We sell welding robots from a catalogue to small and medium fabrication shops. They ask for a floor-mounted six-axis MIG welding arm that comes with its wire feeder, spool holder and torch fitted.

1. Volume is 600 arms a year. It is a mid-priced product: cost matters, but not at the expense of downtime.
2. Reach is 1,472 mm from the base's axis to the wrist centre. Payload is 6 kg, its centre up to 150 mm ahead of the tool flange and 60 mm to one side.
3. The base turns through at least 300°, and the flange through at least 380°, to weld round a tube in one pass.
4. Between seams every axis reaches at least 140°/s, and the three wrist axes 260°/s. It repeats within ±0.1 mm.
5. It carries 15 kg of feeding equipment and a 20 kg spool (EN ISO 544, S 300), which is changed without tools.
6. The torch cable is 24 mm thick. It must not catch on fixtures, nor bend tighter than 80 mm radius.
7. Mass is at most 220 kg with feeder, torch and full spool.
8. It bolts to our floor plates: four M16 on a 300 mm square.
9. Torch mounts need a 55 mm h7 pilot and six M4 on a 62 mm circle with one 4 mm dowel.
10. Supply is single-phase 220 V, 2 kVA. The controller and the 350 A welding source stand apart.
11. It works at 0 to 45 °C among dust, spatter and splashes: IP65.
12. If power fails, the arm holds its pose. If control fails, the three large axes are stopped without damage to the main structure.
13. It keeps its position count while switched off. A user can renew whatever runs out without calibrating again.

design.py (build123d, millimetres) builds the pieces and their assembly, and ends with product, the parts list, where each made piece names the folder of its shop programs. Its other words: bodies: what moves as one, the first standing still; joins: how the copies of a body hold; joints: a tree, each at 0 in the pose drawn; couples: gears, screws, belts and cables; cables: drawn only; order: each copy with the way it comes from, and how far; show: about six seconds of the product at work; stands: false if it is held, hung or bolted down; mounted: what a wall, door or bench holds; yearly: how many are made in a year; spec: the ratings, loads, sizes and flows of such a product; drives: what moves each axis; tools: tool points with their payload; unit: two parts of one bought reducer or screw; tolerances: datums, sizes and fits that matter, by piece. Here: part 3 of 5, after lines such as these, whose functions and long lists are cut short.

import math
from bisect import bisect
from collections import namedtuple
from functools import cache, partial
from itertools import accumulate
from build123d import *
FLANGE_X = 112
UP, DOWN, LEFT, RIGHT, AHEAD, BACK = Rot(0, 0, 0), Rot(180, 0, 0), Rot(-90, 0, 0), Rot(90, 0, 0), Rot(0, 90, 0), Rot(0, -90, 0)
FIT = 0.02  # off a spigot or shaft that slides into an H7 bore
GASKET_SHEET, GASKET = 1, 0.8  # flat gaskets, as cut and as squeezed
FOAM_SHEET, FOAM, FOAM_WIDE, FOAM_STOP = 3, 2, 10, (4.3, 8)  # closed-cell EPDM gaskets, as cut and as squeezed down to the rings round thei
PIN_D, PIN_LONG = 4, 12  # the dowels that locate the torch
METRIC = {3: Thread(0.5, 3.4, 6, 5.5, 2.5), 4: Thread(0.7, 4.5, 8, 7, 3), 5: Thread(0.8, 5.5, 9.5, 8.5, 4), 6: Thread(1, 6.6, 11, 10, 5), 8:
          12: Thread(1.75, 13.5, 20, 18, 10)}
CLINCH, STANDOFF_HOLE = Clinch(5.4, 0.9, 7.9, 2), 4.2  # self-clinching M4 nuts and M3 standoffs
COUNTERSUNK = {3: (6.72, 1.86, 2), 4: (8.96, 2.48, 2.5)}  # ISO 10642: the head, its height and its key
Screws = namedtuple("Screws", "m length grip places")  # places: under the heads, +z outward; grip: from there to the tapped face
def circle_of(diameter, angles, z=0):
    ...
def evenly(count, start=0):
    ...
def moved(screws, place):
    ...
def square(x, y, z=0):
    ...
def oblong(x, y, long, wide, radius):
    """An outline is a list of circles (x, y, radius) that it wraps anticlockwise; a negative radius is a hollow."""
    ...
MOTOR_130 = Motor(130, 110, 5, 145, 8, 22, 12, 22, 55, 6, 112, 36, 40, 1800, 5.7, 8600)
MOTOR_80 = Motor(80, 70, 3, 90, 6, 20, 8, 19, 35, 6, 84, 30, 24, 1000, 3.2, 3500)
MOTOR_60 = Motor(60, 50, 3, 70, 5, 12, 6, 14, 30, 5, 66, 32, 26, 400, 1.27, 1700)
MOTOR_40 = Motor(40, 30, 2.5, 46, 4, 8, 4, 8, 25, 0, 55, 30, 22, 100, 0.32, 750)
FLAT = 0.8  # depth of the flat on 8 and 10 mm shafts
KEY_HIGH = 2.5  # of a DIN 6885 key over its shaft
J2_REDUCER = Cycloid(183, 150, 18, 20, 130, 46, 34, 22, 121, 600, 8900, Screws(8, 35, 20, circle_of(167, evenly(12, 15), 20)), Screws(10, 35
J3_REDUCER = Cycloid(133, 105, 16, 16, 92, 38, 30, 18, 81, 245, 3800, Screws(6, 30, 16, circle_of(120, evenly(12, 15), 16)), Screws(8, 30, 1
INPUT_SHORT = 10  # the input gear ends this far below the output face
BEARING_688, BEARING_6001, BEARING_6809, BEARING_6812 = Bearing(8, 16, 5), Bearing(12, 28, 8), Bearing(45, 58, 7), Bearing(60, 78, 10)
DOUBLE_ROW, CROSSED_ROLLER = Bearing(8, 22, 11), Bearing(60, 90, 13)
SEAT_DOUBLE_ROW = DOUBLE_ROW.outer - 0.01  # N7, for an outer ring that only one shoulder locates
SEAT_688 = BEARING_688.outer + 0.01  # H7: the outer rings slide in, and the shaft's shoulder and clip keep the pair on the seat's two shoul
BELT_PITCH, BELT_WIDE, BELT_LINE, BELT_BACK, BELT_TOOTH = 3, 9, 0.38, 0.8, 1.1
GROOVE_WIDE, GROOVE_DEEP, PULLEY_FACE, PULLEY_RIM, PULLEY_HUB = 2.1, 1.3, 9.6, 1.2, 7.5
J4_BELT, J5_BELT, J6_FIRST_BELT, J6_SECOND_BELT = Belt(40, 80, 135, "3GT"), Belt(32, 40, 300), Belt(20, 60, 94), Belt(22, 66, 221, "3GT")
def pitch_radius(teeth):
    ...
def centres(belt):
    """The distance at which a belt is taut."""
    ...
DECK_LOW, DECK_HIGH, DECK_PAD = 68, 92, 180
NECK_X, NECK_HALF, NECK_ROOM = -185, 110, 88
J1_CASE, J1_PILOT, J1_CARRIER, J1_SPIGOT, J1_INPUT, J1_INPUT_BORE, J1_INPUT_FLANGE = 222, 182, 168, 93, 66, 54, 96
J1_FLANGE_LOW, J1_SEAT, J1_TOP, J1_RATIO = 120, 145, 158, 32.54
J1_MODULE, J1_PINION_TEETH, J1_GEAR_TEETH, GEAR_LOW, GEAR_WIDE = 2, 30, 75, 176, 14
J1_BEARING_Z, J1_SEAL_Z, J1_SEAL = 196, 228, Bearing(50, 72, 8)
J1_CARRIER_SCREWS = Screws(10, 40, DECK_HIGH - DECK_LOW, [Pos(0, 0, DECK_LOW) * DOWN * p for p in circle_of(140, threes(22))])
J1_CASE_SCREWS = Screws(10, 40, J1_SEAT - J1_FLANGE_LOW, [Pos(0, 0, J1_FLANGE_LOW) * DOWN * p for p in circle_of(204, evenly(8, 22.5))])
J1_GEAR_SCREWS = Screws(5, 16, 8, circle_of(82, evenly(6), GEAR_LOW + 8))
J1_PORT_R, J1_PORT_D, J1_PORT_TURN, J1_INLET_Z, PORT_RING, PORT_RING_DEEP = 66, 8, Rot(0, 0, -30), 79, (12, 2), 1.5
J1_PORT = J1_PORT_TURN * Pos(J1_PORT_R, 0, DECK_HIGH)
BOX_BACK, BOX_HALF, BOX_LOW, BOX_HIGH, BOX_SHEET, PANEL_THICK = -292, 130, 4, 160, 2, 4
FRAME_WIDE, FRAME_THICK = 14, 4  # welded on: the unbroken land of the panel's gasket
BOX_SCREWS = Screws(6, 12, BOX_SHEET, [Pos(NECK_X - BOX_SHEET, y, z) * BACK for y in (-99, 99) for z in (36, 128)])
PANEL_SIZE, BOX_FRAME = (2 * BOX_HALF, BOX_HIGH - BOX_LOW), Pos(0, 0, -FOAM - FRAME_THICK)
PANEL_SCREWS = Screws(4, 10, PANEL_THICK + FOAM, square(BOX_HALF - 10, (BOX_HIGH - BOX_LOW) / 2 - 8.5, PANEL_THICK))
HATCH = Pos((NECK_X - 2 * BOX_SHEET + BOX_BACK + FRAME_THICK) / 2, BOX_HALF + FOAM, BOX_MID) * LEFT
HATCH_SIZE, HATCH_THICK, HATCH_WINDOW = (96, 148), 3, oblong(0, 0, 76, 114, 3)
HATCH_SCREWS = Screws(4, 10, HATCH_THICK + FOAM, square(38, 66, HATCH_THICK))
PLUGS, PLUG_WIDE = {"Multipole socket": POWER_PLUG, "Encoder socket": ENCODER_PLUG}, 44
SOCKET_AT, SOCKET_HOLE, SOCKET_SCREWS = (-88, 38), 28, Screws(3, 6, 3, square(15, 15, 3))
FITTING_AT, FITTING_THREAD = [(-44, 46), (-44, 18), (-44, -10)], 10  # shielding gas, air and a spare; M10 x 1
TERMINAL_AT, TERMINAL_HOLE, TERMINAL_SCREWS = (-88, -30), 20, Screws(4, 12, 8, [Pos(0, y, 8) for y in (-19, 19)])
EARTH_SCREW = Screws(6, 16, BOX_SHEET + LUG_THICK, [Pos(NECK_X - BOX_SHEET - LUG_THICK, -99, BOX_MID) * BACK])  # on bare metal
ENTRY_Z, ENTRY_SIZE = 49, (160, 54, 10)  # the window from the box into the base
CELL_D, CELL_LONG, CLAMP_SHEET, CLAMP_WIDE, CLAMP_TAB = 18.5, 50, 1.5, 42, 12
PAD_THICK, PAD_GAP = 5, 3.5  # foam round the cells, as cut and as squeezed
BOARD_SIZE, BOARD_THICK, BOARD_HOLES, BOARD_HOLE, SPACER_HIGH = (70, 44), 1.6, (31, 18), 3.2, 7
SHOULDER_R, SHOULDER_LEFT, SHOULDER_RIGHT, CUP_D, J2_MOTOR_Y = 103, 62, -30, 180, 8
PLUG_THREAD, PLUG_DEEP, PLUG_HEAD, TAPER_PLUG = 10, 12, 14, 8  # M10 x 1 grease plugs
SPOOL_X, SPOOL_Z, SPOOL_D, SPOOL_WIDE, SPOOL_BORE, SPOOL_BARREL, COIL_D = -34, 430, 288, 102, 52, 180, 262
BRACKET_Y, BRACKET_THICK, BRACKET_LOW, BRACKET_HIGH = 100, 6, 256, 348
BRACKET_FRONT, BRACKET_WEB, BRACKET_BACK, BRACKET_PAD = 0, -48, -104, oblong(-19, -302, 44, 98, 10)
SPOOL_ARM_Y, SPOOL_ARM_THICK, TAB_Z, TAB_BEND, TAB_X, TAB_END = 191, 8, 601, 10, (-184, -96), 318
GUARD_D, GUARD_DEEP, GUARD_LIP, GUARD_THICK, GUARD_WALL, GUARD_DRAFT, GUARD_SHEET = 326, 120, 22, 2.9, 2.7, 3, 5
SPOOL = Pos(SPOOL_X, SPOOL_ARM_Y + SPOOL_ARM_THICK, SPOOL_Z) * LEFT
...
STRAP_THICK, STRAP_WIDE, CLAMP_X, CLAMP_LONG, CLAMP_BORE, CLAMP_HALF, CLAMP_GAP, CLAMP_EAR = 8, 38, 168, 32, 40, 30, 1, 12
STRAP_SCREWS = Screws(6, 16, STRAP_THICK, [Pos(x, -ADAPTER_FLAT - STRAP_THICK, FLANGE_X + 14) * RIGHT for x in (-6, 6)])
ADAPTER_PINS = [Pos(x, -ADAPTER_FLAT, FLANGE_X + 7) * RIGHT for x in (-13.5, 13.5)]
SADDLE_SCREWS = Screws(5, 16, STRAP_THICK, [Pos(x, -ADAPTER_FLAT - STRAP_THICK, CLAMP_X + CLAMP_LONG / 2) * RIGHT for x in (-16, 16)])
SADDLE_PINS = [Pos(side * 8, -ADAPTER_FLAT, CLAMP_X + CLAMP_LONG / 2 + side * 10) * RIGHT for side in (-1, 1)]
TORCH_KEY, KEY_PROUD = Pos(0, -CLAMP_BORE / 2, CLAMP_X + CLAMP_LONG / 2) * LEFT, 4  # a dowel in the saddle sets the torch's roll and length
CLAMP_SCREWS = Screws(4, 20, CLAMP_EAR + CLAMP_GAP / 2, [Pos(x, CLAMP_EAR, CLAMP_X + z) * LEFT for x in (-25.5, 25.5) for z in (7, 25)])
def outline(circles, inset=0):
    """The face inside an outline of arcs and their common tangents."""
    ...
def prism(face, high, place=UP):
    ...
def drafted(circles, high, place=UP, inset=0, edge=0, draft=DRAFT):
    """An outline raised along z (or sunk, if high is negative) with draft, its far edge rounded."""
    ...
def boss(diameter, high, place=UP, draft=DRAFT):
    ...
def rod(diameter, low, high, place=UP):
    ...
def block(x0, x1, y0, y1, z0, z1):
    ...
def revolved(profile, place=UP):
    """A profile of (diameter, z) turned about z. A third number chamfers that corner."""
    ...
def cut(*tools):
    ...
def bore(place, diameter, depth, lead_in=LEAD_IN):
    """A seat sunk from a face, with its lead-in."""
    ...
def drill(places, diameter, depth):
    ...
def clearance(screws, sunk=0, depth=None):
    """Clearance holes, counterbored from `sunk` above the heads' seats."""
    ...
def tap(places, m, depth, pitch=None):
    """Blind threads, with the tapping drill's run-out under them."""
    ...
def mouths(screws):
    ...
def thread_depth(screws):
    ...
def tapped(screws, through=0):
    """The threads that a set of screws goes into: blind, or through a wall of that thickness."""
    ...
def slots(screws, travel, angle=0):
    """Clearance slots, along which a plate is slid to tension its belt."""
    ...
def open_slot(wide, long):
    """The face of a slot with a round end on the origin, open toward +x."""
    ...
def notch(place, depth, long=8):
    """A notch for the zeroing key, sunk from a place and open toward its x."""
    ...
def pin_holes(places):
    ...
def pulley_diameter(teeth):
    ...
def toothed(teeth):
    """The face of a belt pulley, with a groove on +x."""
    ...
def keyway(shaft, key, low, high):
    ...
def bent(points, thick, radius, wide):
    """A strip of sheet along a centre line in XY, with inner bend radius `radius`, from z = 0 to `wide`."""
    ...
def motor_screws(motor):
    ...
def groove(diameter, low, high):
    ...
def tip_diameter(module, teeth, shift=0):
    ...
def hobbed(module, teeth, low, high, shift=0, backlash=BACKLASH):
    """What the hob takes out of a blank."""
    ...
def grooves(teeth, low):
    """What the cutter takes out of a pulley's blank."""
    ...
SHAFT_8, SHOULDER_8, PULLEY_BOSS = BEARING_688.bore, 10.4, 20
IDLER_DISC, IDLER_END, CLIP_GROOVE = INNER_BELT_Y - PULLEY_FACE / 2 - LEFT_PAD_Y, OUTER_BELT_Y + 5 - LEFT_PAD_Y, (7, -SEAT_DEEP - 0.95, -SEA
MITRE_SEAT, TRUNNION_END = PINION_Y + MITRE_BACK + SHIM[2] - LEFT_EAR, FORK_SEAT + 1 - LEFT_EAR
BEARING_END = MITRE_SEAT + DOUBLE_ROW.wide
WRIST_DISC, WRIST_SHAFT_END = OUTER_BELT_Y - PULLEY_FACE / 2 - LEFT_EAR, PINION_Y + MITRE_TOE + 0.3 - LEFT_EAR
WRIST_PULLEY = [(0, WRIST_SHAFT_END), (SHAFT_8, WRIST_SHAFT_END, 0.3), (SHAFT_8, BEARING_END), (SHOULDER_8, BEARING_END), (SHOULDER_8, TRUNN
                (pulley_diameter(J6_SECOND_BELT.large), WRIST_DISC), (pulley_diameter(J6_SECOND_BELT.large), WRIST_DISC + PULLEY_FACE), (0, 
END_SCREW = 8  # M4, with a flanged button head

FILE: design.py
RAM_HOLES, PULLER_HOLES = (circle_of(RAM_CIRCLE, evenly(3), z) for z in (WRIST_DISC + PULLEY_FACE, TRUNNION_END))


def make_wrist_pulley_shaft():
    with BuildPart() as shaft:
        add(revolved(WRIST_PULLEY))
        cut(grooves(J6_SECOND_BELT.large, WRIST_DISC))
        cut(block(SHAFT_8 / 2 - FLAT, 6, -5, 5, WRIST_SHAFT_END, MITRE_SEAT - 1))
        tap([Pos(0, 0, WRIST_SHAFT_END) * DOWN], 4, END_SCREW + 1)
        drill(RAM_HOLES, RAM_HOLE, PULLEY_FACE)
    return shaft.part


TRUNNION_PROFILE = [(SEAT_DOUBLE_ROW, -TRUNNION_DEEP, 0.5), (EAR_BORE + TRUNNION_PRESS, -TRUNNION_DEEP, 0.5), (EAR_BORE + TRUNNION_PRESS, 0), (TRUNNION_COLLAR, 0), (TRUNNION_COLLAR, FORK_BEARING_Y - LEFT_EAR, 0.7),
                    (BEARING_6809.bore, FORK_BEARING_Y - LEFT_EAR), (BEARING_6809.bore, TRUNNION_END, 0.5), (18, TRUNNION_END, 0.3), (18, BEARING_END), (SEAT_DOUBLE_ROW, BEARING_END)]
DIMPLE, DIMPLE_D = TRUNNION.inverse() * TRUNNION_LOCK, 4.1


def make_trunnion():
    """It is pressed in against an anvil between the ears, so that no bearing and no reducer takes the force."""
    with BuildPart() as trunnion:
        add(revolved(TRUNNION_PROFILE))
        cut(revolved([(0, 1), (0, -LOCK_DEEP - 0.3 * DIMPLE_D), (DIMPLE_D, -LOCK_DEEP), (DIMPLE_D, 1)], DIMPLE))
        tap(PULLER_HOLES, *PULLER_THREAD)
    return trunnion.part


# Along the wrist's X.
PINION_TIP, PINION_HIGH = tip_diameter(J6_MODULE, J6_PINION_TEETH, J6_SHIFT), J6_GEAR_X + J6_GEAR_WIDE + 0.5
PINION_SHOULDER = PINION_BEARINGS_X[1] + BEARING_6001.wide
PINION_SHAFT = [(0, MITRE_TOE + 0.3), (SHAFT_8, MITRE_TOE + 0.3, 0.3), (SHAFT_8, MITRE_BACK + 1), (BEARING_6001.bore, MITRE_BACK + 1, 0.3), (BEARING_6001.bore, PINION_SHOULDER),
                (PINION_TIP, PINION_SHOULDER), (PINION_TIP, PINION_HIGH), (0, PINION_HIGH)]


def make_pinion_shaft():
    with BuildPart() as shaft:
        add(revolved(PINION_SHAFT))
        cut(hobbed(J6_MODULE, J6_PINION_TEETH, PINION_SHOULDER, PINION_HIGH, J6_SHIFT, J6_BACKLASH))
        cut(block(SHAFT_8 / 2 - FLAT, 6, -5, 5, 0, MITRE_BACK - 1))
        tap([Pos(0, 0, MITRE_TOE + 0.3) * DOWN], 4, END_SCREW + 1)
    return shaft.part


ECCENTRIC_RIB, ECCENTRIC_ENDS = 24, (Pos(0, 0, PINION_BEARINGS_X[0]) * DOWN, Pos(0, 0, PINION_SHOULDER))
ECCENTRIC_BUSH = [(ECCENTRIC_RIB, PINION_BEARINGS_X[0]), (ECCENTRIC_D - FIT, PINION_BEARINGS_X[0], 0.3), (ECCENTRIC_D - FIT, PINION_SHOULDER, 0.3), (ECCENTRIC_RIB, PINION_SHOULDER)]


def make_eccentric_bush():
    """About its outside. It carries both bearings of the J6 pinion, and its rib takes their thrust."""
    with BuildPart() as bush:
        add(revolved(ECCENTRIC_BUSH))
        for end in ECCENTRIC_ENDS:
            bore(Pos(0, -ECCENTRIC_OFF, 0) * end, BEARING_6001.outer, BEARING_6001.wide, 0.3)
        cut(block(-10, 10, ECCENTRIC_FLAT - ECCENTRIC_OFF, ECCENTRIC_D, *ECCENTRIC_FLAT_X))
    return bush.part


def spacer_profile(low, high):
    """The end screw clamps the mitre gear, its shim, two of these and both inner rings against the pinion's teeth."""
    return [(BEARING_6001.bore + 0.1, low), (16, low, 0.3), (16, high, 0.3), (BEARING_6001.bore + 0.1, high)]


MITRE_SPACER, INNER_SPACER = spacer_profile(MITRE_BACK + SHIM[2], PINION_BEARINGS_X[0]), spacer_profile(PINION_BEARINGS_X[0] + BEARING_6001.wide, PINION_BEARINGS_X[1])


def make_mitre_spacer():
    with BuildPart() as spacer:
        add(revolved(MITRE_SPACER))
    return spacer.part


def make_inner_spacer():
    with BuildPart() as spacer:
        add(revolved(INNER_SPACER))
    return spacer.part


HOLLOW_TIP, SHANK_END = tip_diameter(J6_MODULE, J6_GEAR_TEETH, -J6_SHIFT), ROLLER_X - 2
HOLLOW_GEAR = [(FLANGE_BORE, J6_GEAR_X, 0.3), (HOLLOW_TIP, J6_GEAR_X), (HOLLOW_TIP, J6_GEAR_X + J6_GEAR_WIDE), (68, J6_GEAR_X + J6_GEAR_WIDE), (68, ROLLER_X, 0.3),
               (CROSSED_ROLLER.bore, ROLLER_X, 0.3), (CROSSED_ROLLER.bore, SHANK_END - 0.1), (FLANGE_BORE, SHANK_END - 0.1)]


def make_hollow_gear():
    with BuildPart() as gear:
        add(revolved(HOLLOW_GEAR))
        cut(hobbed(J6_MODULE, J6_GEAR_TEETH, J6_GEAR_X, J6_GEAR_X + J6_GEAR_WIDE, -J6_SHIFT, J6_BACKLASH))
        clearance(J6_GEAR_SCREWS, sunk=4)
    return gear.part


ROLLER_FRONT = ROLLER_X + CROSSED_ROLLER.wide
TOOL_FLANGE = [(FLANGE_BORE, SHANK_END, 0.5), (CROSSED_ROLLER.bore, SHANK_END, 0.5), (CROSSED_ROLLER.bore, ROLLER_FRONT), (J6_SEAL.bore, ROLLER_FRONT, 0.5), (J6_SEAL.bore, FLANGE_X, 0.5),
               (FLANGE_PILOT - FIT, FLANGE_X), (FLANGE_PILOT - FIT, FLANGE_X + FLANGE_PILOT_HIGH, 0.5), (FLANGE_BORE, FLANGE_X + FLANGE_PILOT_HIGH, 0.5)]
FLANGE_ZERO, HOUSING_ZERO = J6_ZERO * Pos(J6_SEAL.bore / 2 - 0.5, 0, FLANGE_X), J6_ZERO * Pos(RING_R - 10, 0, BEARING_HOUSING_FRONT)


def make_tool_flange():
    with BuildPart() as flange:
        add(revolved(TOOL_FLANGE))
        tapped(J6_GEAR_SCREWS)
        tap(mouths(TOOL_SCREWS), 4, TOOL_THREAD)
        pin_holes([TOOL_PIN])
        notch(FLANGE_ZERO, J6_ZERO_DEEP)
    return flange.part


WRIST_SLEEVE = [(39, RING_BACK, 1), (SLEEVE_D - 0.92, RING_BACK, 0.5), (SLEEVE_D - 0.92, J6_GEAR_X - 2), (48, J6_GEAR_X - 2), (48, J6_GEAR_X - 0.6),
                (FLANGE_BORE - 0.6, J6_GEAR_X - 0.6), (FLANGE_BORE - 0.6, ROLLER_X + 6, 0.5), (39, ROLLER_X + 6, 0.5)]


def make_wrist_sleeve():
    with BuildPart() as sleeve:
        add(revolved(WRIST_SLEEVE))
        groove(*SLEEVE_GROOVE)
        groove(*WRIST_GROOVE)
    return sleeve.part


TORCH_ADAPTER = [(FLANGE_PILOT, FLANGE_X, 0.5), (ADAPTER_D, FLANGE_X, 1), (ADAPTER_D, FLANGE_X + ADAPTER_LONG, 2), (ADAPTER_BORE, FLANGE_X + ADAPTER_LONG, 1),
                 (ADAPTER_BORE, FLANGE_X + FLANGE_PILOT_HIGH + 0.5), (FLANGE_PILOT, FLANGE_X + FLANGE_PILOT_HIGH + 0.5)]


def make_torch_adapter():
    with BuildPart() as adapter:
        add(revolved(TORCH_ADAPTER))
        clearance(TOOL_SCREWS, sunk=ADAPTER_LONG)
        cut(block(-30, 30, -50, -ADAPTER_FLAT, FLANGE_X, FLANGE_X + ADAPTER_LONG))
        tapped(STRAP_SCREWS)
        pin_holes([TOOL_PIN * DOWN, *ADAPTER_PINS])
    return adapter.part


# ================================================================ milled pieces
def make_bearing_housing():
    with BuildPart() as housing:
        add(prism(outline(RING), BEARING_HOUSING_FRONT - BEARING_HOUSING_BACK, Pos(0, 0, BEARING_HOUSING_BACK)))
        chamfer(housing.faces().sort_by(Axis.Z)[-1].edges(), HOUSING_EDGE)
        bore(Pos(0, 0, BEARING_HOUSING_BACK) * DOWN, CROSSED_ROLLER.outer, ROLLER_FRONT - BEARING_HOUSING_BACK)
        bore(Pos(0, 0, BEARING_HOUSING_FRONT), J6_SEAL.outer, BEARING_HOUSING_FRONT - ROLLER_FRONT)
        clearance(HOUSING_SCREWS)
        cut(*(prism(open_slot(SCALLOP, SCALLOP_LONG), 12, p) for p in HOUSING_SCREWS.places))
        notch(HOUSING_ZERO, J6_ZERO_DEEP / 2, 12)
    return housing.part


def make_bearing_seat():
    with BuildPart() as seat:
        add(prism(outline(SEAT_PLATE), SEAT_THICK))
        add(rod(SEAT_BOSS, -SEAT_DEEP, 0))
        for end in (Pos(0, 0, SEAT_THICK), Pos(0, 0, -SEAT_DEEP) * DOWN):
            bore(end, SEAT_688, BEARING_688.wide, 0.3)
        cut(rod(SEAT_BORE, -SEAT_DEEP, SEAT_THICK))
        slots(SEAT_SCREWS, WRIST_TENSION)
    return seat.part


def make_stop_block():
    with BuildPart() as stop:
        add(prism(outline(BLOCK), BLOCK_SIZE[2]))
        clearance(BLOCK_SCREWS, sunk=10)
    return stop.part


SADDLE = oblong(0, -(ADAPTER_FLAT + CLAMP_GAP / 2) / 2, 2 * CLAMP_HALF + 2, ADAPTER_FLAT - CLAMP_GAP / 2, 2)
CAP = [(1 - CLAMP_HALF, CLAMP_GAP / 2 + 2, 2), (CLAMP_HALF - 1, CLAMP_GAP / 2 + 2, 2), (CLAMP_HALF - 1, CLAMP_EAR - 2, 2), (0, 0, 26.5), (1 - CLAMP_HALF, CLAMP_EAR - 2, 2)]


def make_clamp_saddle():
    with BuildPart() as saddle:
        add(prism(outline(SADDLE), CLAMP_LONG, Pos(0, 0, CLAMP_X)))
        cut(rod(CLAMP_BORE, CLAMP_X, CLAMP_X + CLAMP_LONG))
        tapped(CLAMP_SCREWS)
        tapped(SADDLE_SCREWS)
        pin_holes(SADDLE_PINS)
        drill([TORCH_KEY * Pos(0, 0, 1)], PIN_D, PIN_LONG - KEY_PROUD + 2)
    return saddle.part


def make_clamp_cap():
    with BuildPart() as cap:
        add(prism(outline(CAP), CLAMP_LONG, Pos(0, 0, CLAMP_X)))
        cut(rod(CLAMP_BORE, CLAMP_X, CLAMP_X + CLAMP_LONG))
        clearance(CLAMP_SCREWS, sunk=CLAMP_EAR)
    return cap.part


# ================================================================ laser-cut pieces
STRAP = Pos(0, -ADAPTER_FLAT, 0) * RIGHT
STRAP_PINS = [STRAP.inverse() * p * Pos(0, 0, STRAP_THICK) for p in ADAPTER_PINS + SADDLE_PINS]


def make_torch_strap():
    end, wide = CLAMP_X + CLAMP_LONG, CLAMP_HALF - 4
    with BuildPart() as strap:
        add(prism(outline([(4 - STRAP_WIDE / 2, FLANGE_X + 6, 4), (STRAP_WIDE / 2 - 4, FLANGE_X + 6, 4), (STRAP_WIDE / 2 + 20, CLAMP_X - 20, -20), (wide - 4, CLAMP_X + 2, 4), (wide - 4, end - 3, 4),
                           (4 - wide, end - 3, 4), (4 - wide, CLAMP_X + 2, 4), (-STRAP_WIDE / 2 - 20, CLAMP_X - 20, -20)]), STRAP_THICK))
        clearance(moved(STRAP_SCREWS, STRAP.inverse()))
        clearance(moved(SADDLE_SCREWS, STRAP.inverse()))
        drill(STRAP_PINS, PIN_D, STRAP_THICK)
    return strap.part


def make_j4_motor_plate():
    """It lies behind the wall that the motor slides on, and takes the motor's screws and the jack screw."""
    with BuildPart() as plate:
        add(prism(outline(oblong(0, 0, J4_PLATE_SIZE, J4_PLATE_SIZE, 8)), J4_PLATE_THICK))
        cut(rod(J4_PLATE_HOLE, 0, J4_PLATE_THICK))
        tapped(moved(J4_PLATE_SCREWS, J4_PLATE.inverse() * J4_MOTOR), through=J4_PLATE_THICK)
        tapped(moved(JACK_SCREW, J4_PLATE.inverse()), through=11)
    return plate.part


def make_wrist_motor_plate():
    with BuildPart() as plate:
        add(prism(outline(MOTOR_PLATE), PLATE_THICK))
        cut(rod(MOTOR_40.pilot + 0.2, 0, PLATE_THICK))
        tapped(motor_screws(MOTOR_40), through=PLATE_THICK)
        slots(MOTOR_PLATE_SCREWS, WRIST_TENSION)
    return plate.part


REAR_PIN_HOLES = [p * Pos(0, 0, GASKET + REAR_PLATE_THICK) for p in REAR_PINS]


def make_rear_plate():
    with BuildPart() as plate:
        add(prism(outline(HOUSING), REAR_PLATE_THICK))
        bore(Pos(0, 0, REAR_PLATE_THICK), SLEEVE_PILOT, REAR_PLATE_THICK)
        drill(REAR_PIN_HOLES, PIN_D, REAR_PLATE_THICK)
        clearance(REAR_PLATE_SCREWS)
        tapped(SLEEVE_SCREWS, through=REAR_PLATE_THICK)
        tapped(BELT_CLIP_SCREWS, through=REAR_PLATE_THICK)
    return plate.part


def make_belt_clip():
    """It straddles the spare J4 belt, with its foot on the rear plate."""
    half, leg, top = 0.5, 2.7, BELT_WIDE + 0.8
    with BuildPart() as clip:
        add(Pos(0, BELT_CLIP_WIDE / 2, 0) * RIGHT * bent([(11, half), (leg, half), (leg, top), (-leg, top), (-leg, 1)], 1, 1, BELT_CLIP_WIDE))
        drill([BELT_CLIP_HOLE], METRIC[3].clearance, 1)
    return clip.part


def make_zero_mark():
    with BuildPart() as mark:
        add(prism(outline(oblong(0, 0, *MARK_SIZE[:2], 2)), MARK_SIZE[2]))
        clearance(MARK_SCREWS)
        notch(Pos(0, 2, MARK_SIZE[2]) * Rot(0, 0, 90), MARK_SIZE[2])
    return mark.part


def countersunk(screws):
    head = COUNTERSUNK[screws.m][0]
    clearance(screws)
    cut(*(revolved([(0, 0), (0, -head / 2), (head, 0)], p) for p in screws.places))


def make_mesh_cover():
    with BuildPart() as cover:
        add(prism(outline(oblong(0, 0, *MESH_COVER_SIZE[:2], 3)), MESH_COVER_SIZE[2]))
        countersunk(MESH_SCREWS)
    return cover.part


def on_panel(at, screws):
    return moved(screws, Pos(*at, PANEL_THICK))


def make_connector_panel():
    with BuildPart() as panel:
        add(prism(outline(oblong(0, 0, *PANEL_SIZE, 4)), PANEL_THICK))
        clearance(PANEL_SCREWS)
        for plug in PLUGS.values():
            cut(prism(outline(oblong(*plug.at, *plug.window, 2)), PANEL_THICK))
            tapped(on_panel(plug.at, plug.screws), through=PANEL_THICK)
        for at, hole, screws in ((SOCKET_AT, SOCKET_HOLE, SOCKET_SCREWS), (TERMINAL_AT, TERMINAL_HOLE, TERMINAL_SCREWS)):
            cut(rod(hole, 0, PANEL_THICK, Pos(*at)))
            tapped(on_panel(at, screws), through=PANEL_THICK)
        drill([Pos(*at, PANEL_THICK) for at in FITTING_AT], FITTING_THREAD, PANEL_THICK)
    return panel.part


CELL_CLAMP, BOARD = HATCH * DOWN * Pos(0, -25, 0), HATCH * DOWN * Pos(0, 32, SPACER_HIGH)  # seen from inside: x forward, y up
CELLS = [CELL_CLAMP * Pos(side * CELL_D / 2, -CELL_LONG / 2, CELL_D / 2) * LEFT for side in (-1, 1)]
CLAMP_HIGH = CELL_D + PAD_GAP
END_PADS, TOP_PAD_SEAT = [CELL_CLAMP * Rot(0, 0, turn) * Pos(0, CELL_LONG / 2 + PAD_GAP, 12) * RIGHT for turn in (0, 180)], CELL_CLAMP * Pos(0, 0, CLAMP_HIGH) * DOWN
CELL_SCREWS = Screws(3, 6, CLAMP_SHEET, [Pos(x, 0, SPACER_HIGH + CLAMP_SHEET) for x in (-30, 30)])
ENTRY = Pos(NECK_X - BOX_SHEET, 0, ENTRY_Z) * J6_AXIS
STANDOFFS = [p * Pos(0, 0, -SPACER_HIGH - HATCH_THICK) for p in [BOARD * p for p in square(*BOARD_HOLES)] + mouths(moved(CELL_SCREWS, CELL_CLAMP))]
STANDOFF_HOLES = [HATCH.inverse() * p * DOWN for p in STANDOFFS]
HATCH_NUTS = [p * Pos(0, 0, -BOX_SHEET) * DOWN for p in mouths(moved(HATCH_SCREWS, HATCH))]
SEAM_GAP = 0.2


def make_connector_box():
    """A tray of sheet, open to the rear. Its walls meet corner to corner and are welded tight, reliefs included; the beads are left out"""
    half, corner = BOX_SHEET / 2, 2 * BOX_SHEET + 0.5
    front, back, low, high, side = NECK_X - half, BOX_BACK + FRAME_THICK, BOX_LOW + half, BOX_HIGH - half, BOX_HALF - half
    relief, short = NECK_X - 3 * BOX_SHEET, half + SEAM_GAP
    with BuildPart() as box:
        add(Pos(0, BOX_HALF - corner, 0) * RIGHT * bent([(back, low), (front, low), (front, high), (back, high)], BOX_SHEET, BOX_SHEET, PANEL_SIZE[0] - 2 * corner))
        add(Pos(0, 0, BOX_LOW + corner) * bent([(back, -side), (front, -side), (front, side), (back, side)], BOX_SHEET, BOX_SHEET, PANEL_SIZE[1] - 2 * corner))
        add([block(back, relief, short - side, side - short, z - half, z + half) for z in (low, high)])
        add([block(back, relief, y - half, y + half, low + short, high - short) for y in (-side, side)])
        cut(prism(outline(oblong(0, 0, *ENTRY_SIZE)), BOX_SHEET, ENTRY), prism(outline(HATCH_WINDOW), -FOAM - BOX_SHEET, HATCH))
        clearance(BOX_SCREWS)
        clearance(EARTH_SCREW)
        drill(HATCH_NUTS, CLINCH.hole, BOX_SHEET)
    return box.part

def make_box_frame():
    with BuildPart() as frame:
        add(prism(outline(oblong(0, 0, *PANEL_SIZE, 2)), FRAME_THICK))
        cut(prism(outline(oblong(0, 0, *(size - 2 * FRAME_WIDE for size in PANEL_SIZE), 8)), FRAME_THICK))
        tapped(moved(PANEL_SCREWS, BOX_FRAME.inverse()), through=FRAME_THICK)
    return frame.part


def make_battery_hatch():
    with BuildPart() as hatch:
        add(prism(outline(oblong(0, 0, *HATCH_SIZE, 4)), HATCH_THICK))
        countersunk(HATCH_SCREWS)
        drill(STANDOFF_HOLES, STANDOFF_HOLE, HATCH_THICK)
    return hatch.part


def make_battery_clamp():
    half, wall, top = CLAMP_SHEET / 2, CELL_D + 0.4 + CLAMP_SHEET / 2, CLAMP_HIGH + CLAMP_SHEET / 2
    foot = SPACER_HIGH + half
    with BuildPart() as clamp:
        add(Pos(0, CLAMP_WIDE / 2, 0) * RIGHT * bent([(-36, foot), (-wall, foot), (-wall, top), (wall, top), (wall, foot), (36, foot)], CLAMP_SHEET, CLAMP_SHEET, CLAMP_WIDE))
        end = CELL_LONG / 2 + PAD_GAP + half  # tabs for the pads that hold the cells' ends
        add(Pos(-CLAMP_TAB / 2, 0, 0) * J6_AXIS * bent([(-end, 8), (-end, top), (end, top), (end, 8)], CLAMP_SHEET, CLAMP_SHEET, CLAMP_TAB))
        clearance(CELL_SCREWS)
    return clamp.part


def make_battery_board():
    with BuildPart() as board:
        add(block(-BOARD_SIZE[0] / 2, BOARD_SIZE[0] / 2, -BOARD_SIZE[1] / 2, BOARD_SIZE[1] / 2, 0, BOARD_THICK))
        drill(square(*BOARD_HOLES, BOARD_THICK), BOARD_HOLE, BOARD_THICK)
    return board.part


def make_spool_bracket():
    half = BRACKET_THICK / 2
    with BuildPart() as bracket:
        line = [(BRACKET_FRONT, BRACKET_Y + half), (BRACKET_WEB, BRACKET_Y + half), (BRACKET_WEB, SPOOL_ARM_Y - half), (BRACKET_BACK, SPOOL_ARM_Y - half)]
        add(Pos(0, 0, BRACKET_LOW) * bent(line, BRACKET_THICK, BRACKET_THICK, BRACKET_HIGH - BRACKET_LOW))
        clearance(BRACKET_SCREWS)
        clearance(SPOOL_ARM_SCREWS)
    return bracket.part


TAB_ROOT = TAB_Z - TAB_BEND - 6
SPOOL_ARM = [(-92, BRACKET_LOW + 12, 12), (-72, BRACKET_LOW + 12, 12), (-20, 336, -38), (SPOOL_X, SPOOL_Z, 52), (-78, 530, 40), (TAB_X[1] - 3, TAB_ROOT, 3), (TAB_X[0] + 3, TAB_ROOT, 3), (-204, 420, -100)]


def make_spool_arm():
    half = SPOOL_ARM_THICK / 2
    with BuildPart() as arm:
        add(prism(outline(SPOOL_ARM), SPOOL_ARM_THICK, Pos(0, SPOOL_ARM_Y + SPOOL_ARM_THICK, 0) * RIGHT))
        line = [(SPOOL_ARM_Y + half, TAB_ROOT), (SPOOL_ARM_Y + half, TAB_Z + half), (TAB_END, TAB_Z + half)]
        add(Pos(TAB_X[0], 0, 0) * J6_AXIS * bent(line, SPOOL_ARM_THICK, TAB_BEND, TAB_X[1] - TAB_X[0]))
        tapped(SPOOL_ARM_SCREWS, through=SPOOL_ARM_THICK)
        clearance(moved(SPINDLE_SCREWS, SPOOL))
        tapped(moved(GUARD_SCREWS, SPOOL), through=SPOOL_ARM_THICK)
        drill([WIRE_INLET], INLET_HOLE, SPOOL_ARM_THICK)
        tapped(moved(INLET_SCREWS, WIRE_INLET), through=SPOOL_ARM_THICK)
    return arm.part


def make_feeder_tray():
    half, low = TRAY_THICK / 2, PLATFORM_Z + TRAY_THICK / 2
    with BuildPart() as tray:
        line = [(TRAY_Y + y * (TRAY_HALF - half), z) for y, z in ((-1, PLATFORM_Z + TRAY_HIGH), (-1, low), (1, low), (1, PLATFORM_Z + TRAY_HIGH))]
        add(Pos(TRAY_X[0], 0, 0) * J6_AXIS * bent(line, TRAY_THICK, TRAY_THICK, TRAY_X[1] - TRAY_X[0]))
        clearance(TRAY_SCREWS)
        tapped(moved(FEEDER_SCREWS, FEEDER), through=TRAY_THICK)
    return tray.part


GUARD_OPEN, GUARD_CUT = Rot(0, 0, -62), -72  # the side on which the wall is cut down to a lip, so that a spool can be gripped


def guard_cup(inset, floor, high=GUARD_DEEP):
    cup = boss(GUARD_D - 2 * inset, high - floor, Pos(0, 0, floor), draft=-GUARD_DRAFT)
    return cup.fillet(14 - inset, cup.faces().sort_by(Axis.Z)[0].edges())


def make_spool_guard():
    """A clear cup behind and under the spool."""
    with BuildPart() as guard:
        add(guard_cup(0, 0))
        cut(guard_cup(GUARD_WALL, GUARD_THICK), GUARD_OPEN * block(GUARD_CUT, 200, -200, 200, GUARD_LIP, GUARD_DEEP))
        cut(rod(SPINDLE_FOOT + 1, 0, GUARD_THICK))  # the spindle stands on the steel arm, so that no plastic creeps under it
        clearance(GUARD_SCREWS)
        drill([p * Pos(0, 0, 1) for p in GUARD_WAYS], GUARD_WAY, GUARD_THICK + 1)
    return guard.part


# ================================================================ gaskets
def gasket(outer, inner, screws, lugs=()):
    with BuildPart() as sheet:
        add(prism(outer - inner, GASKET_SHEET))
        for lug in lugs:
            add(prism(lug & outer, GASKET_SHEET))
        cut(*(rod(METRIC[screws.m].clearance, 0, GASKET_SHEET, Pos(p.position.X, p.position.Y)) for p in screws.places))
    return sheet.part


def make_cover_gasket():
    lugs = [Pos(x, z) * disc(COVER_BOSS) for x, z in COVER_HOLES]
    return gasket(outline(FOREARM_SIDE), outline(FOREARM_SIDE, RIM_WALL), moved(COVER_SCREWS[-1], RIGHT.inverse()), lugs)


def make_rear_gasket():
    return gasket(outline(HOUSING), outline(BELT_ROOM, 2), REAR_PLATE_SCREWS._replace(places=REAR_PLATE_SCREWS.places + REAR_PINS))


def disc(diameter):
    return Face(Wire.make_circle(diameter / 2))


def make_sleeve_gasket():
    return gasket(disc(SLEEVE_FLANGE), disc(SLEEVE_PILOT + 0.5), SLEEVE_SCREWS)


def make_motor_gasket():
    """It slides with the J4 motor."""
    return gasket(outline(oblong(0, 0, MOTOR_60.frame + 2, MOTOR_60.frame + 2, 6)), disc(MOTOR_60.pilot + 0.5), J4_PLATE_SCREWS)


def foam_gasket(size, screws):
    """A strip round a plate's edge, with a lug at each screw that holds its stop ring."""
    edge, spots = outline(oblong(0, 0, *size, 4)), [Pos(p.position.X, p.position.Y) for p in screws.places]
    with BuildPart() as sheet:
        add(prism(edge - outline(oblong(0, 0, *(side - 2 * FOAM_WIDE for side in size), 4)), FOAM_SHEET))
        add([prism(p * disc(FOAM_STOP[1] + 7), FOAM_SHEET) for p in spots])
        cut(*(rod(FOAM_STOP[1], 0, FOAM_SHEET, p) for p in spots))
    return sheet.part


def make_panel_gasket():
    return foam_gasket(PANEL_SIZE, PANEL_SCREWS)


def make_hatch_gasket():
    return foam_gasket(HATCH_SIZE, HATCH_SCREWS)


# ================================================================ bought: motors, with their flange on z = 0 and their shaft along +z
def cropped(side, corner):
    """A square with its corners cut off."""
    half = side / 2
    return Face(Wire.make_polygon([Vector(half, y).rotate(Axis.Z, angle) for angle in evenly(4) for y in (corner - half, half - corner)]))


def motor_corner(motor):
    return motor.frame - (motor.circle / 2 - METRIC[motor.m].head / 2 - 0.5) * math.sqrt(2)


def socket_reach(motor):
    return motor.frame * (0.62 if motor.frame > 60 else 0.51)


def motor_stator(motor):
    with BuildPart() as stator:
        add(prism(outline(oblong(0, 0, motor.frame, motor.frame, motor.frame / 10)), -motor.flange) & rod(motor.circle + METRIC[motor.m].head + 7, -motor.flange, 0))
        add(prism(cropped(motor.frame, motor_corner(motor)), -motor.stator))
        add(revolved([(0, 0), (motor.pilot - FIT, 0), (motor.pilot - FIT, motor.pilot_high, 0.5), (0, motor.pilot_high)]))
        for angle in evenly(4):  # ribs of the extruded case
            cut(*(Rot(0, 0, angle) * block(motor.frame * 0.485, motor.frame, (y - 0.02) * motor.frame, (y + 0.02) * motor.frame, 4 - motor.stator, -motor.flange - 4) for y in (-0.12, 0, 0.12)))
        clearance(motor_screws(motor))
        cut(rod(motor.frame * 0.5 + 1, -motor.stator + 8, -motor.flange - 4), rod(motor.shaft + 6.1, -motor.stator, motor.pilot_high))
        if motor.frame > 60:  # groove of the O-ring
            cut(rod(motor.pilot + 7.4, -1.5, 0) - rod(motor.pilot + 2, -1.5, 0))
    return stator.part


def motor_rotor(motor):
    with BuildPart() as rotor:
        add(rod(motor.frame * 0.5, -motor.stator + 8.2, -motor.flange - 4.2))
        add(rod(motor.shaft + 6, -motor.stator - motor.brake - 6, motor.pilot_high + 1))
        add(revolved([(0, 0), (motor.shaft - FIT, 0), (motor.shaft - FIT, motor.shaft_long, 0.5), (0, motor.shaft_long)]))
        if motor.key:  # its parallel key
            add(block(0, motor.shaft / 2 + KEY_HIGH, FIT - motor.key / 2, motor.key / 2 - FIT, motor.pilot_high + 5, motor.shaft_long - 3))
        else:
            cut(block(motor.shaft / 2 - FLAT, 6, -5, 5, motor.pilot_high + 3, motor.shaft_long))
        if motor.frame > 60:
            drill([Pos(0, 0, motor.shaft_long)], 6, 22)
    return rotor.part


def motor_brake(motor):
    with BuildPart() as brake:
        add(prism(cropped(motor.frame - 1, motor_corner(motor)), -motor.brake, Pos(0, 0, -motor.stator)))
        cut(rod(motor.shaft + 6.1, -motor.stator - motor.brake, -motor.stator))
        add(rod(motor.frame * 0.24, 0, socket_reach(motor), Pos(0, 0, -motor.stator - motor.brake / 2) * BACK) - rod(motor.frame * 0.8, -300, 0))  # power and brake socket
        if motor.frame > 80:  # cooling ribs, and the heads of the tie screws
            rear = -motor.stator - motor.brake
            cut(*(Rot(0, 0, angle) * block(motor.frame / 2 - 5, motor.frame, y - 1.5, y + 1.5, rear, rear + 24) for angle in (-90, 0, 90) for y in range(-24, 25, 6)))
            add([rod(9, rear - 4, rear, p) for p in circle_of(motor.frame - 20, evenly(4, 45))])
    return brake.part


def motor_encoder(motor):
    front = -motor.stator - motor.brake
    with BuildPart() as encoder:
        if motor.frame > 80:
            add(drafted(oblong(0, 0, 84, 84, 34), -motor.encoder, Pos(0, 0, front), edge=6, draft=3))
        else:
            add(prism(cropped(motor.frame - 2, motor_corner(motor) - 1), -motor.encoder, Pos(0, 0, front)))
            chamfer(encoder.faces().sort_by(Axis.Z)[0].edges(), motor.frame / 25)
            for place in circle_of(motor.frame * 0.76, evenly(4, 45), front - motor.encoder):  # the cap's screws, sunk in its corners
                cut(rod(motor.frame * 0.09, 0, 2, place) - rod(motor.frame * 0.07, 0.5, 2, place), place * hexagon(motor.frame / 32, 0, 2))
        add(rod(motor.frame * 0.2, 0, socket_reach(motor), Pos(0, 0, front - motor.encoder / 2) * BACK))  # its socket
        cut(rod(motor.shaft + 7, front - 7, front))
    return encoder.part


def socket_tips(motor):
    """Where the power lead and the encoder lead plug in."""
    return Pos(-socket_reach(motor), 0, -motor.stator - motor.brake / 2), Pos(-socket_reach(motor), 0, -motor.stator - motor.brake - motor.encoder / 2)


# ================================================================ bought: reducers, J1's at its height in the robot, the others with their flange's seat on z = 0 and their output toward +z
def cycloid_case(r):
    with BuildPart() as case:
        add(revolved([(r.output + 0.2, -r.pilot_deep), (r.pilot - FIT, -r.pilot_deep, 1), (r.pilot - FIT, -9), (r.pilot - 3, -9), (r.pilot - 3, -6.4), (r.pilot - FIT, -6.4), (r.pilot - FIT, 0), (r.outer, 0, 0.5),
                      (r.outer, r.flange, 1), (r.pilot, r.flange), (r.pilot, r.high - 8, 1), (r.output + 0.2, r.high - 8), (r.output + 0.2, r.flange - 2), (r.output + 8.2, r.flange - 2), (r.output + 8.2, 2), (r.output + 0.2, 2)]))
        clearance(r.case_screws)
    return case.part


def input_gear_sizes(r, motor, back):
    """Along the reducer: the gear's rear end, the end of its sleeve, the end of the motor's shaft, and its front end."""
    return motor.pilot_high + 1 - back, motor.shaft_long + 5 - back, motor.shaft_long - back, r.high - INPUT_SHORT


def cycloid_output(r, motor, back):
    _, step, _, end = input_gear_sizes(r, motor, back)
    with BuildPart() as carrier:
        add(revolved([(r.sleeve + 0.2, 1 - r.pilot_deep), (r.output - FIT, 1 - r.pilot_deep), (r.output - FIT, 2.1), (r.output + 8, 2.1), (r.output + 8, r.flange - 2.1), (r.output - FIT, r.flange - 2.1),
                      (r.output - FIT, r.high, 0.5), (r.gear + 0.2, r.high), (r.gear + 0.2, step + 0.5), (r.sleeve + 0.2, step + 0.5)]))
        drill(mouths(r.output_screws), r.output_screws.m, thread_depth(r.output_screws))
    return carrier.part


def cycloid_input(r, motor, back):
    start, step, floor, end = input_gear_sizes(r, motor, back)
    with BuildPart() as gear:
        add(revolved([(motor.shaft, start, 0.5), (r.sleeve, start, 0.5), (r.sleeve, step, 1), (r.gear, step), (r.gear, end, 0.5), (6.6, end), (6.6, floor + 0.5), (motor.shaft, floor + 0.5)]))
        cut(keyway(motor.shaft, motor.key, start, floor))
    return gear.part


J2_DRIVE_TRAIN, J3_DRIVE_TRAIN = (J2_REDUCER, MOTOR_130, J2_MOTOR_Y - SHOULDER_RIGHT), (J3_REDUCER, MOTOR_80, J3_MOTOR_Y - ELBOW_RIGHT)


def make_j1_reducer_carrier():
    with BuildPart() as carrier:
        add(revolved([(J1_INPUT - 12, DECK_HIGH - 5), (J1_SPIGOT - FIT, DECK_HIGH - 5, 0.5), (J1_SPIGOT - FIT, DECK_HIGH), (J1_CARRIER, DECK_HIGH, 0.5), (J1_CARRIER, J1_FLANGE_LOW), (J1_CARRIER + 12, J1_FLANGE_LOW),
                      (J1_CARRIER + 12, J1_SEAT - 4), (J1_CARRIER, J1_SEAT - 4), (J1_CARRIER, J1_TOP - 1), (J1_INPUT + 0.2, J1_TOP - 1), (J1_INPUT + 0.2, 130.1), (J1_INPUT + 12.2, 130.1), (J1_INPUT + 12.2, 103.9), (J1_INPUT - 12, 103.9)]))
        drill(mouths(J1_CARRIER_SCREWS), 10, thread_depth(J1_CARRIER_SCREWS))
        cut(rod(J1_PORT_D, 0, 26, J1_PORT), rod(J1_PORT_D - 2, -J1_PORT_R, J1_CARRIER / 2, J1_PORT * Pos(0, 0, 20) * AHEAD))  # its grease way, under the discs and to the lower main bearing
    return carrier.part


def make_j1_reducer_case():
    with BuildPart() as case:
        add(revolved([(J1_CARRIER + 0.2, DECK_HIGH + 6), (J1_PILOT, DECK_HIGH + 6, 1), (J1_PILOT, J1_FLANGE_LOW - 5), (J1_PILOT + 5, J1_FLANGE_LOW), (J1_CASE, J1_FLANGE_LOW, 1), (J1_CASE, J1_SEAT, 0.5), (J1_PILOT - FIT, J1_SEAT),
                      (J1_PILOT - FIT, J1_SEAT + 5), (J1_PILOT - 3, J1_SEAT + 5), (J1_PILOT - 3, J1_SEAT + 7.6), (J1_PILOT - FIT, J1_SEAT + 7.6), (J1_PILOT - FIT, J1_TOP, 1), (J1_CARRIER + 0.2, J1_TOP),
                      (J1_CARRIER + 0.2, J1_SEAT - 3.9), (J1_CARRIER + 12.2, J1_SEAT - 3.9), (J1_CARRIER + 12.2, J1_FLANGE_LOW - 0.1), (J1_CARRIER + 0.2, J1_FLANGE_LOW - 0.1)]))
        clearance(J1_CASE_SCREWS)
    return case.part


def make_j1_reducer_input():
    top = J1_BEARING_Z + BEARING_6812.wide
    with BuildPart() as sleeve:
        add(revolved([(J1_INPUT_BORE, 104), (J1_INPUT + 12, 104), (J1_INPUT + 12, 130), (J1_INPUT, 130), (J1_INPUT, GEAR_LOW - 12), (J1_INPUT_FLANGE, GEAR_LOW - 12), (J1_INPUT_FLANGE, GEAR_LOW),
                      (BEARING_6812.bore, GEAR_LOW), (BEARING_6812.bore, top, 0.5), (J1_INPUT_BORE, top)]))
        tapped(J1_GEAR_SCREWS, through=12)
    return sleeve.part


def make_j4_reducer_case():
    with BuildPart() as case:
        add(revolved([(J4_SHAFT + 0.2, -J4_DEEP), (J4_BODY - FIT, -J4_DEEP, 1), (J4_BODY - FIT, 0), (J4_FLANGE, 0), (J4_FLANGE, J4_FLANGE_THICK, 0.5), (J4_BODY, J4_FLANGE_THICK), (J4_BODY, J4_HIGH_OUT - 6, 0.5),
                      (J4_OUTPUT + 0.2, J4_HIGH_OUT - 6), (J4_OUTPUT + 0.2, 12.1), (J4_OUTPUT + 8.2, 12.1), (J4_OUTPUT + 8.2, 1.9), (J4_SHAFT + 0.2, 1.9),
                      (J4_SHAFT + 0.2, -7.9), (80.2, -7.9), (80.2, -22.1), (J4_SHAFT + 0.2, -22.1)]))
        clearance(J4_CASE_SCREWS)
    return case.part


def make_j4_reducer_output():
    with BuildPart() as output:
        add(revolved([(J4_SHAFT + 0.2, 2), (J4_OUTPUT + 8, 2), (J4_OUTPUT + 8, 12), (J4_OUTPUT - FIT, 12), (J4_OUTPUT - FIT, J4_HIGH_OUT, 0.5), (J4_SHAFT + 0.2, J4_HIGH_OUT)]))
        drill(mouths(J4_OUTPUT_SCREWS), 6, thread_depth(J4_OUTPUT_SCREWS))
        drill([J4_DOWEL], DOWEL_D, DOWEL_LONG / 2)
    return output.part


def make_j4_wave_generator():
    with BuildPart() as shaft:
        add(revolved([(J4_BORE, -J4_INPUT_DEEP), (J4_INPUT - FIT, -J4_INPUT_DEEP, 0.3), (J4_INPUT - FIT, -J4_DEEP - 1), (J4_SHAFT, -J4_DEEP - 1), (J4_SHAFT, -22), (80, -22), (80, -8), (J4_SHAFT, -8),
                      (J4_SHAFT, J4_HIGH_OUT - 2), (J4_BORE, J4_HIGH_OUT - 2)]))
        tapped(J4_INPUT_SCREWS, through=7)
    return shaft.part


J5_SHAFT_END = J5_SEAT.position.Y + OUTER_BELT_Y + 5


def make_j5_reducer_case():
    with BuildPart() as case:
        add(revolved([(J5_SHAFT + 0.2, -J5_FLANGE_THICK), (J5_FLANGE, -J5_FLANGE_THICK, 0.5), (J5_FLANGE, 0), (J5_BODY - FIT, 0), (J5_BODY - FIT, J5_HIGH_OUT - 5, 0.5), (J5_OUTPUT + 0.2, J5_HIGH_OUT - 5),
                      (J5_OUTPUT + 0.2, 21.1), (J5_OUTPUT + 6.2, 21.1), (J5_OUTPUT + 6.2, 13.9), (42.2, 13.9), (42.2, 1.9), (J5_SHAFT + 0.2, 1.9)]))
        clearance(J5_CASE_SCREWS)
    return case.part


def make_j5_reducer_output():
    with BuildPart() as output:
        add(revolved([(0, 14), (J5_OUTPUT + 6, 14), (J5_OUTPUT + 6, 21), (J5_OUTPUT - FIT, 21), (J5_OUTPUT - FIT, J5_HIGH_OUT, 0.5), (0, J5_HIGH_OUT)]))
        drill(mouths(J5_OUTPUT_SCREWS), J5_OUTPUT_SCREWS.m, thread_depth(J5_OUTPUT_SCREWS))
    return output.part


def make_j5_wave_generator():
    with BuildPart() as shaft:
        add(revolved([(0, -J5_SHAFT_END), (J5_SHAFT - FIT, -J5_SHAFT_END, 0.5), (J5_SHAFT - FIT, 2), (42, 2), (42, 13.8), (0, 13.8)]))
        cut(block(J5_SHAFT / 2 - FLAT, 8, -5, 5, -J5_SHAFT_END, -J5_FLANGE_THICK - 1))
    return shaft.part


# ================================================================ bought: belts, pulleys and mitre gears
SET_SCREW_AT = -PULLEY_FACE / 2 - PULLEY_RIM - PULLEY_HUB / 2


def hub_diameter(shaft):
    return 2 * shaft + 2 * (shaft == J5_SHAFT)


def stock_pulley(teeth, shaft, key, open_end):
    """A flanged pulley about its belt's middle, its hub toward -z and its set screw on +x; with an open end its teeth run on in place of the outer flange."""
    face, rim = PULLEY_FACE / 2, PULLEY_FACE / 2 + PULLEY_RIM
    with BuildPart() as pulley:
        add(prism(toothed(teeth), PULLEY_FACE + PULLEY_RIM, Pos(0, 0, -face)))
        add([rod(pulley_diameter(teeth) + 4, -rim, -face), rod(hub_diameter(shaft), -rim - PULLEY_HUB, -rim)])
        if not open_end:
            add(rod(pulley_diameter(teeth) + 4, face, rim))
        cut(rod(shaft, -20, 20), rod(4, 0, 20, Pos(0, 0, SET_SCREW_AT) * AHEAD))
        if key:
            cut(keyway(shaft, key, -20, 20))
    return pulley.part


def belt_run(belt):
    """The small pulley lies at the origin and the large one on +x: their pitch radii, the lean of the runs and their length."""
    r1, r2, span = pitch_radius(belt.small), pitch_radius(belt.large), centres(belt)
    lean = math.asin((r1 - r2) / span)
    return r1, r2, span, lean, span * math.cos(lean)


def belt_point(belt, along, out):
    """The point that lies `along` the loop, clockwise from the top of the small pulley, and `out` outside the pitch line."""
    r1, r2, span, lean, run = belt_run(belt)
    wrap = r2 * (math.pi - 2 * lean)
    if along < run:
        return Vector((r1 + out) * math.sin(lean) + along * math.cos(lean), (r1 + out) * math.cos(lean) - along * math.sin(lean))
    if along < run + wrap:
        turn = math.pi / 2 - lean - (along - run) / r2
        return Vector(span + (r2 + out) * math.cos(turn), (r2 + out) * math.sin(turn))
    along -= run + wrap
    if along < run:
        return Vector(span + (r2 + out) * math.sin(lean) - along * math.cos(lean), -(r2 + out) * math.cos(lean) - along * math.sin(lean))
    turn = lean - math.pi / 2 - (along - run) / r1
    return Vector((r1 + out) * math.cos(turn), (r1 + out) * math.sin(turn))


def belt_shift(belt, angle):
    """Where a belt's first tooth lies along the loop, when the large pulley has a groove at that angle."""
    r1, r2, span, lean, run = belt_run(belt)
    return (run + r2 * (math.pi / 2 - lean - math.radians(angle))) % BELT_PITCH


def small_pulley_angle(belt, angle):
    tooth = belt_point(belt, (belt.teeth - 2) * BELT_PITCH + belt_shift(belt, angle), 0)
    return math.degrees(math.atan2(tooth.Y, tooth.X))


def timing_belt(belt, angle):
    r1, r2, span, *_ = belt_run(belt)
    tooth = [(-0.9, 0), (-0.4, BELT_TOOTH), (0.4, BELT_TOOTH), (0.9, 0)]
    inside = [belt_point(belt, (k * BELT_PITCH + belt_shift(belt, angle) + u) % (belt.teeth * BELT_PITCH), 0.02 - BELT_LINE - depth) for k in range(belt.teeth) for u, depth in tooth]
    with BuildPart() as loop:
        add(prism(Face(outline([(0, 0, r1 + BELT_BACK), (span, 0, r2 + BELT_BACK)]).outer_wire(), [Wire.make_polygon(inside)]), BELT_WIDE, Pos(0, 0, -BELT_WIDE / 2)))
    return loop.part


# In the rear plate's frame. A spare J4 belt lies on the plate's inside, round the cables; it and its clips take 10.3 of the 11.8 between the plate and the nearest pulley
SPARE_BELT, BELT_CLIP_WIDE, BELT_CLIP_HOLE = Pos(J4_MOTOR_Y, 0, 0) * Rot(0, 0, 180), 7, Pos(7.5, 0, 1)
RUN_MIDDLE, RUN_LEAN = belt_point(J4_BELT, 60, 0), math.degrees(belt_run(J4_BELT)[3])
BELT_CLIPS = [SPARE_BELT * Pos(x, y, 0) * Rot(0, 0, turn) * DOWN for x, y, turn in (
    (-pitch_radius(J4_BELT.small), 0, 0), (J4_MOTOR_Y + pitch_radius(J4_BELT.large), 0, 0), (RUN_MIDDLE.X, RUN_MIDDLE.Y, -90 - RUN_LEAN), (RUN_MIDDLE.X, -RUN_MIDDLE.Y, 90 + RUN_LEAN))]
BELT_CLIP_SCREWS = Screws(3, 6, 1, [p * BELT_CLIP_HOLE for p in BELT_CLIPS])


def make_mitre_gear():
    """Its pitch cone's apex is the origin, its hub is toward +z, and a tooth and the flat of its bore lie on +x."""
    pitch, m, root2 = MITRE_MODULE * MITRE_TEETH / 2, MITRE_MODULE, math.sqrt(2)
    toe = MITRE_TOE / pitch

    def heel(up, across, angle):  # a point of the back cone: above the pitch circle, and across from a tooth's middle
        return Vector(pitch + up / root2, 0, pitch - up / root2).rotate(Axis.Z, angle + math.degrees(across / pitch))

    def thickness(up):  # half of a tooth's, on the involute of the back cone, as an arc of the pitch circle
        cone, pressure = pitch * root2, math.radians(20)
        angle = math.acos(min(cone * math.cos(pressure) / (cone + up), 1))
        return math.pi * m / 4 - J6_BACKLASH / 2 + cone * (math.tan(pressure) - pressure - math.tan(angle) + angle)

    form = [(share * m, thickness(share * m)) for share in (-1.3, -0.7, -0.35, 0, 0.5, 1)]
    rim = [heel(up, side * half, angle) for angle in evenly(MITRE_TEETH) for side, points in ((-1, form), (1, form[::-1])) for up, half in points]
    ends = [Wire.make_polygon([p * (z / p.Z) for p in rim]) for z in (pitch * 0.6, pitch + 2)]
    with BuildPart() as gear:
        tip, foot = (2 * pitch + m * root2, pitch - m / root2), (2 * pitch - 2 * m * root2, pitch + m * root2)
        blank = revolved([(0, MITRE_TOE), (foot[0] * toe * 1.05, MITRE_TOE), (tip[0] * toe + 0.6, tip[1] * toe - 0.3), (tip[0] + 0.6, tip[1] - 0.3), foot, (0, foot[1])])
        add(Solid.make_loft(ends, ruled=True) & blank)
        add([rod(13, MITRE_TOE, foot[1]), rod(MITRE_HUB, foot[1], MITRE_BACK)])
        cut(rod(SHAFT_8 - MITRE_PRESS, 0, MITRE_BACK) - block(SHAFT_8 / 2 - FLAT, 6, -5, 5, 0, MITRE_BACK - 1.5))
    return gear.part


# ================================================================ bought: bearings, seals and fastenings
def shielded_ring(bearing, outer):
    """One ring of a small ball bearing, standing on z = 0; the outer ring carries the shields."""
    span, wide = bearing.outer - bearing.bore, bearing.wide
    inner_rim, outer_rim = bearing.bore + 0.32 * span, bearing.outer - 0.32 * span
    with BuildPart() as ring:
        if outer:
            add(revolved([(inner_rim + 0.1, 0.3), (outer_rim, 0.3), (outer_rim, 0), (bearing.outer, 0), (bearing.outer, wide), (outer_rim, wide), (outer_rim, wide - 0.3), (inner_rim + 0.1, wide - 0.3)]))
        else:
            add(rod(inner_rim, 0, wide) - rod(bearing.bore, 0, wide))
    return ring.part


def bearing_ring(bearing, outer):
    """One ring of a thin ball or roller bearing, standing on z = 0; the inner ring carries the row of balls."""
    third, wide = (bearing.outer - bearing.bore) / 3, bearing.wide
    inner_rim, outer_rim, race = bearing.bore + third, bearing.outer - third, bearing.outer - third * 0.7
    with BuildPart() as ring:
        if outer:
            add(revolved([(outer_rim, 0), (bearing.outer, 0, 0.3), (bearing.outer, wide, 0.3), (outer_rim, wide), (outer_rim, wide * 0.7), (race, wide * 0.7), (race, wide * 0.3), (outer_rim, wide * 0.3)]))
        else:
            add(revolved([(bearing.bore, 0, 0.45), (inner_rim, 0), (inner_rim, wide * 0.3 + 0.03), (race - 0.06, wide * 0.3 + 0.03), (race - 0.06, wide * 0.7 - 0.03), (inner_rim, wide * 0.7 - 0.03), (inner_rim, wide), (bearing.bore, wide, 0.45)]))
    return ring.part


def lip_seal(seal):
    with BuildPart() as ring:
        add(revolved([(seal.bore + 2, 0), (seal.outer, 0, 0.5), (seal.outer, seal.wide), (seal.outer - 2.5, seal.wide), (seal.outer - 2.5, 1.5), (seal.bore + 4, 1.5), (seal.bore + 4, seal.wide - 1), (seal.bore + 1, seal.wide - 1), (seal.bore, seal.wide - 2)]))
    return ring.part


def o_ring(inside, cord):
    with BuildPart() as ring:
        Torus((inside + cord) / 2, cord / 2)
    return ring.part


def hexagon(across, low, high):
    return prism(Face(Wire.make_polygon([Vector(across / math.sqrt(3), 0).rotate(Axis.Z, a) for a in evenly(6)])), high - low, Pos(0, 0, low))


def cap_screw(m, length):
    """ISO 4762."""
    with BuildPart() as screw:
        add(revolved([(0, -length), (m, -length, min(0.12 * m, 0.6)), (m, 0), (METRIC[m].head, 0), (METRIC[m].head, m, m / 10), (0, m)]))
        cut(hexagon(METRIC[m].key, 0.45 * m, m))
    return screw.part


def make_washer_screw():
    with BuildPart() as screw:
        add([cap_screw(J4_OUTPUT_SCREWS.m, J4_OUTPUT_SCREWS.length), rod(WASHER[0], -WASHER[1], 0)])
    return screw.part


def countersunk_screw(m, length):
    """ISO 10642."""
    head, deep, key = COUNTERSUNK[m]
    with BuildPart() as screw:
        add(revolved([(0, -length), (m, -length, m / 10), (m, -deep), (head, 0), (0, 0)]))
        cut(hexagon(key, -0.7 * deep, 0))
    return screw.part


def set_screw(length):
    """ISO 4026 M4."""
    with BuildPart() as screw:
        add(revolved([(0, -length), (4, -length, 0.48), (4, 0), (0, 0)]))
        cut(hexagon(2, -1.95, 0))
    return screw.part


def ring(inside, outside, thick):
    with BuildPart() as washer:
        add(rod(outside, 0, thick) - rod(inside, 0, thick))
    return washer.part


def make_end_screw():
    with BuildPart() as screw:
        add(revolved([(0, -END_SCREW), (4, -END_SCREW, 0.48), (4, 0), (10.4, 0), (10.4, 0.7), (7.4, 0.7), (4, 2.2), (0, 2.2)]))
        cut(hexagon(2.5, 0.7, 2.2))
    return screw.part


def dowel_pin(diameter, long):
    with BuildPart() as dowel:
        add(revolved([(0, 0), (diameter, 0, 0.4), (diameter, long, 0.4), (0, long)]))
    return dowel.part


def make_lock_nut():
    with BuildPart() as nut:
        add(hexagon(7, 0, 3.2) - rod(4, 0, 3.2))
    return nut.part


def make_circlip():
    """DIN 472, 32."""
    with BuildPart() as clip:
        add(rod(CIRCLIP_GROOVE, 0, CIRCLIP_THICK) - rod(27.5, 0, CIRCLIP_THICK, Pos(0.5, 0)))
        cut(block(5, 20, -2, 2, 0, CIRCLIP_THICK))
    return clip.part


def make_e_clip():
    """DIN 6799, 7."""
    with BuildPart() as clip:
        add(rod(13.6, 0, 0.9) - rod(CLIP_GROOVE[0], 0, 0.9))
        cut(block(0, 10, -2.9, 2.9, 0, 0.9))
    return clip.part


def make_grease_plug():
    with BuildPart() as plug:
        add(revolved([(0, -8), (PLUG_THREAD, -8, 0.6), (PLUG_THREAD, 0), (PLUG_HEAD, 0), (PLUG_HEAD, 3, 0.5), (0, 3)]))
        cut(hexagon(5, -2, 3))
    return plug.part


def make_taper_plug():
    with BuildPart() as plug:
        add(revolved([(0, -TAPER_PLUG), (PLUG_THREAD, -TAPER_PLUG, 0.6), (PLUG_THREAD, 0, 0.4), (0, 0)]))
        cut(hexagon(5, -4, 0))
    return plug.part
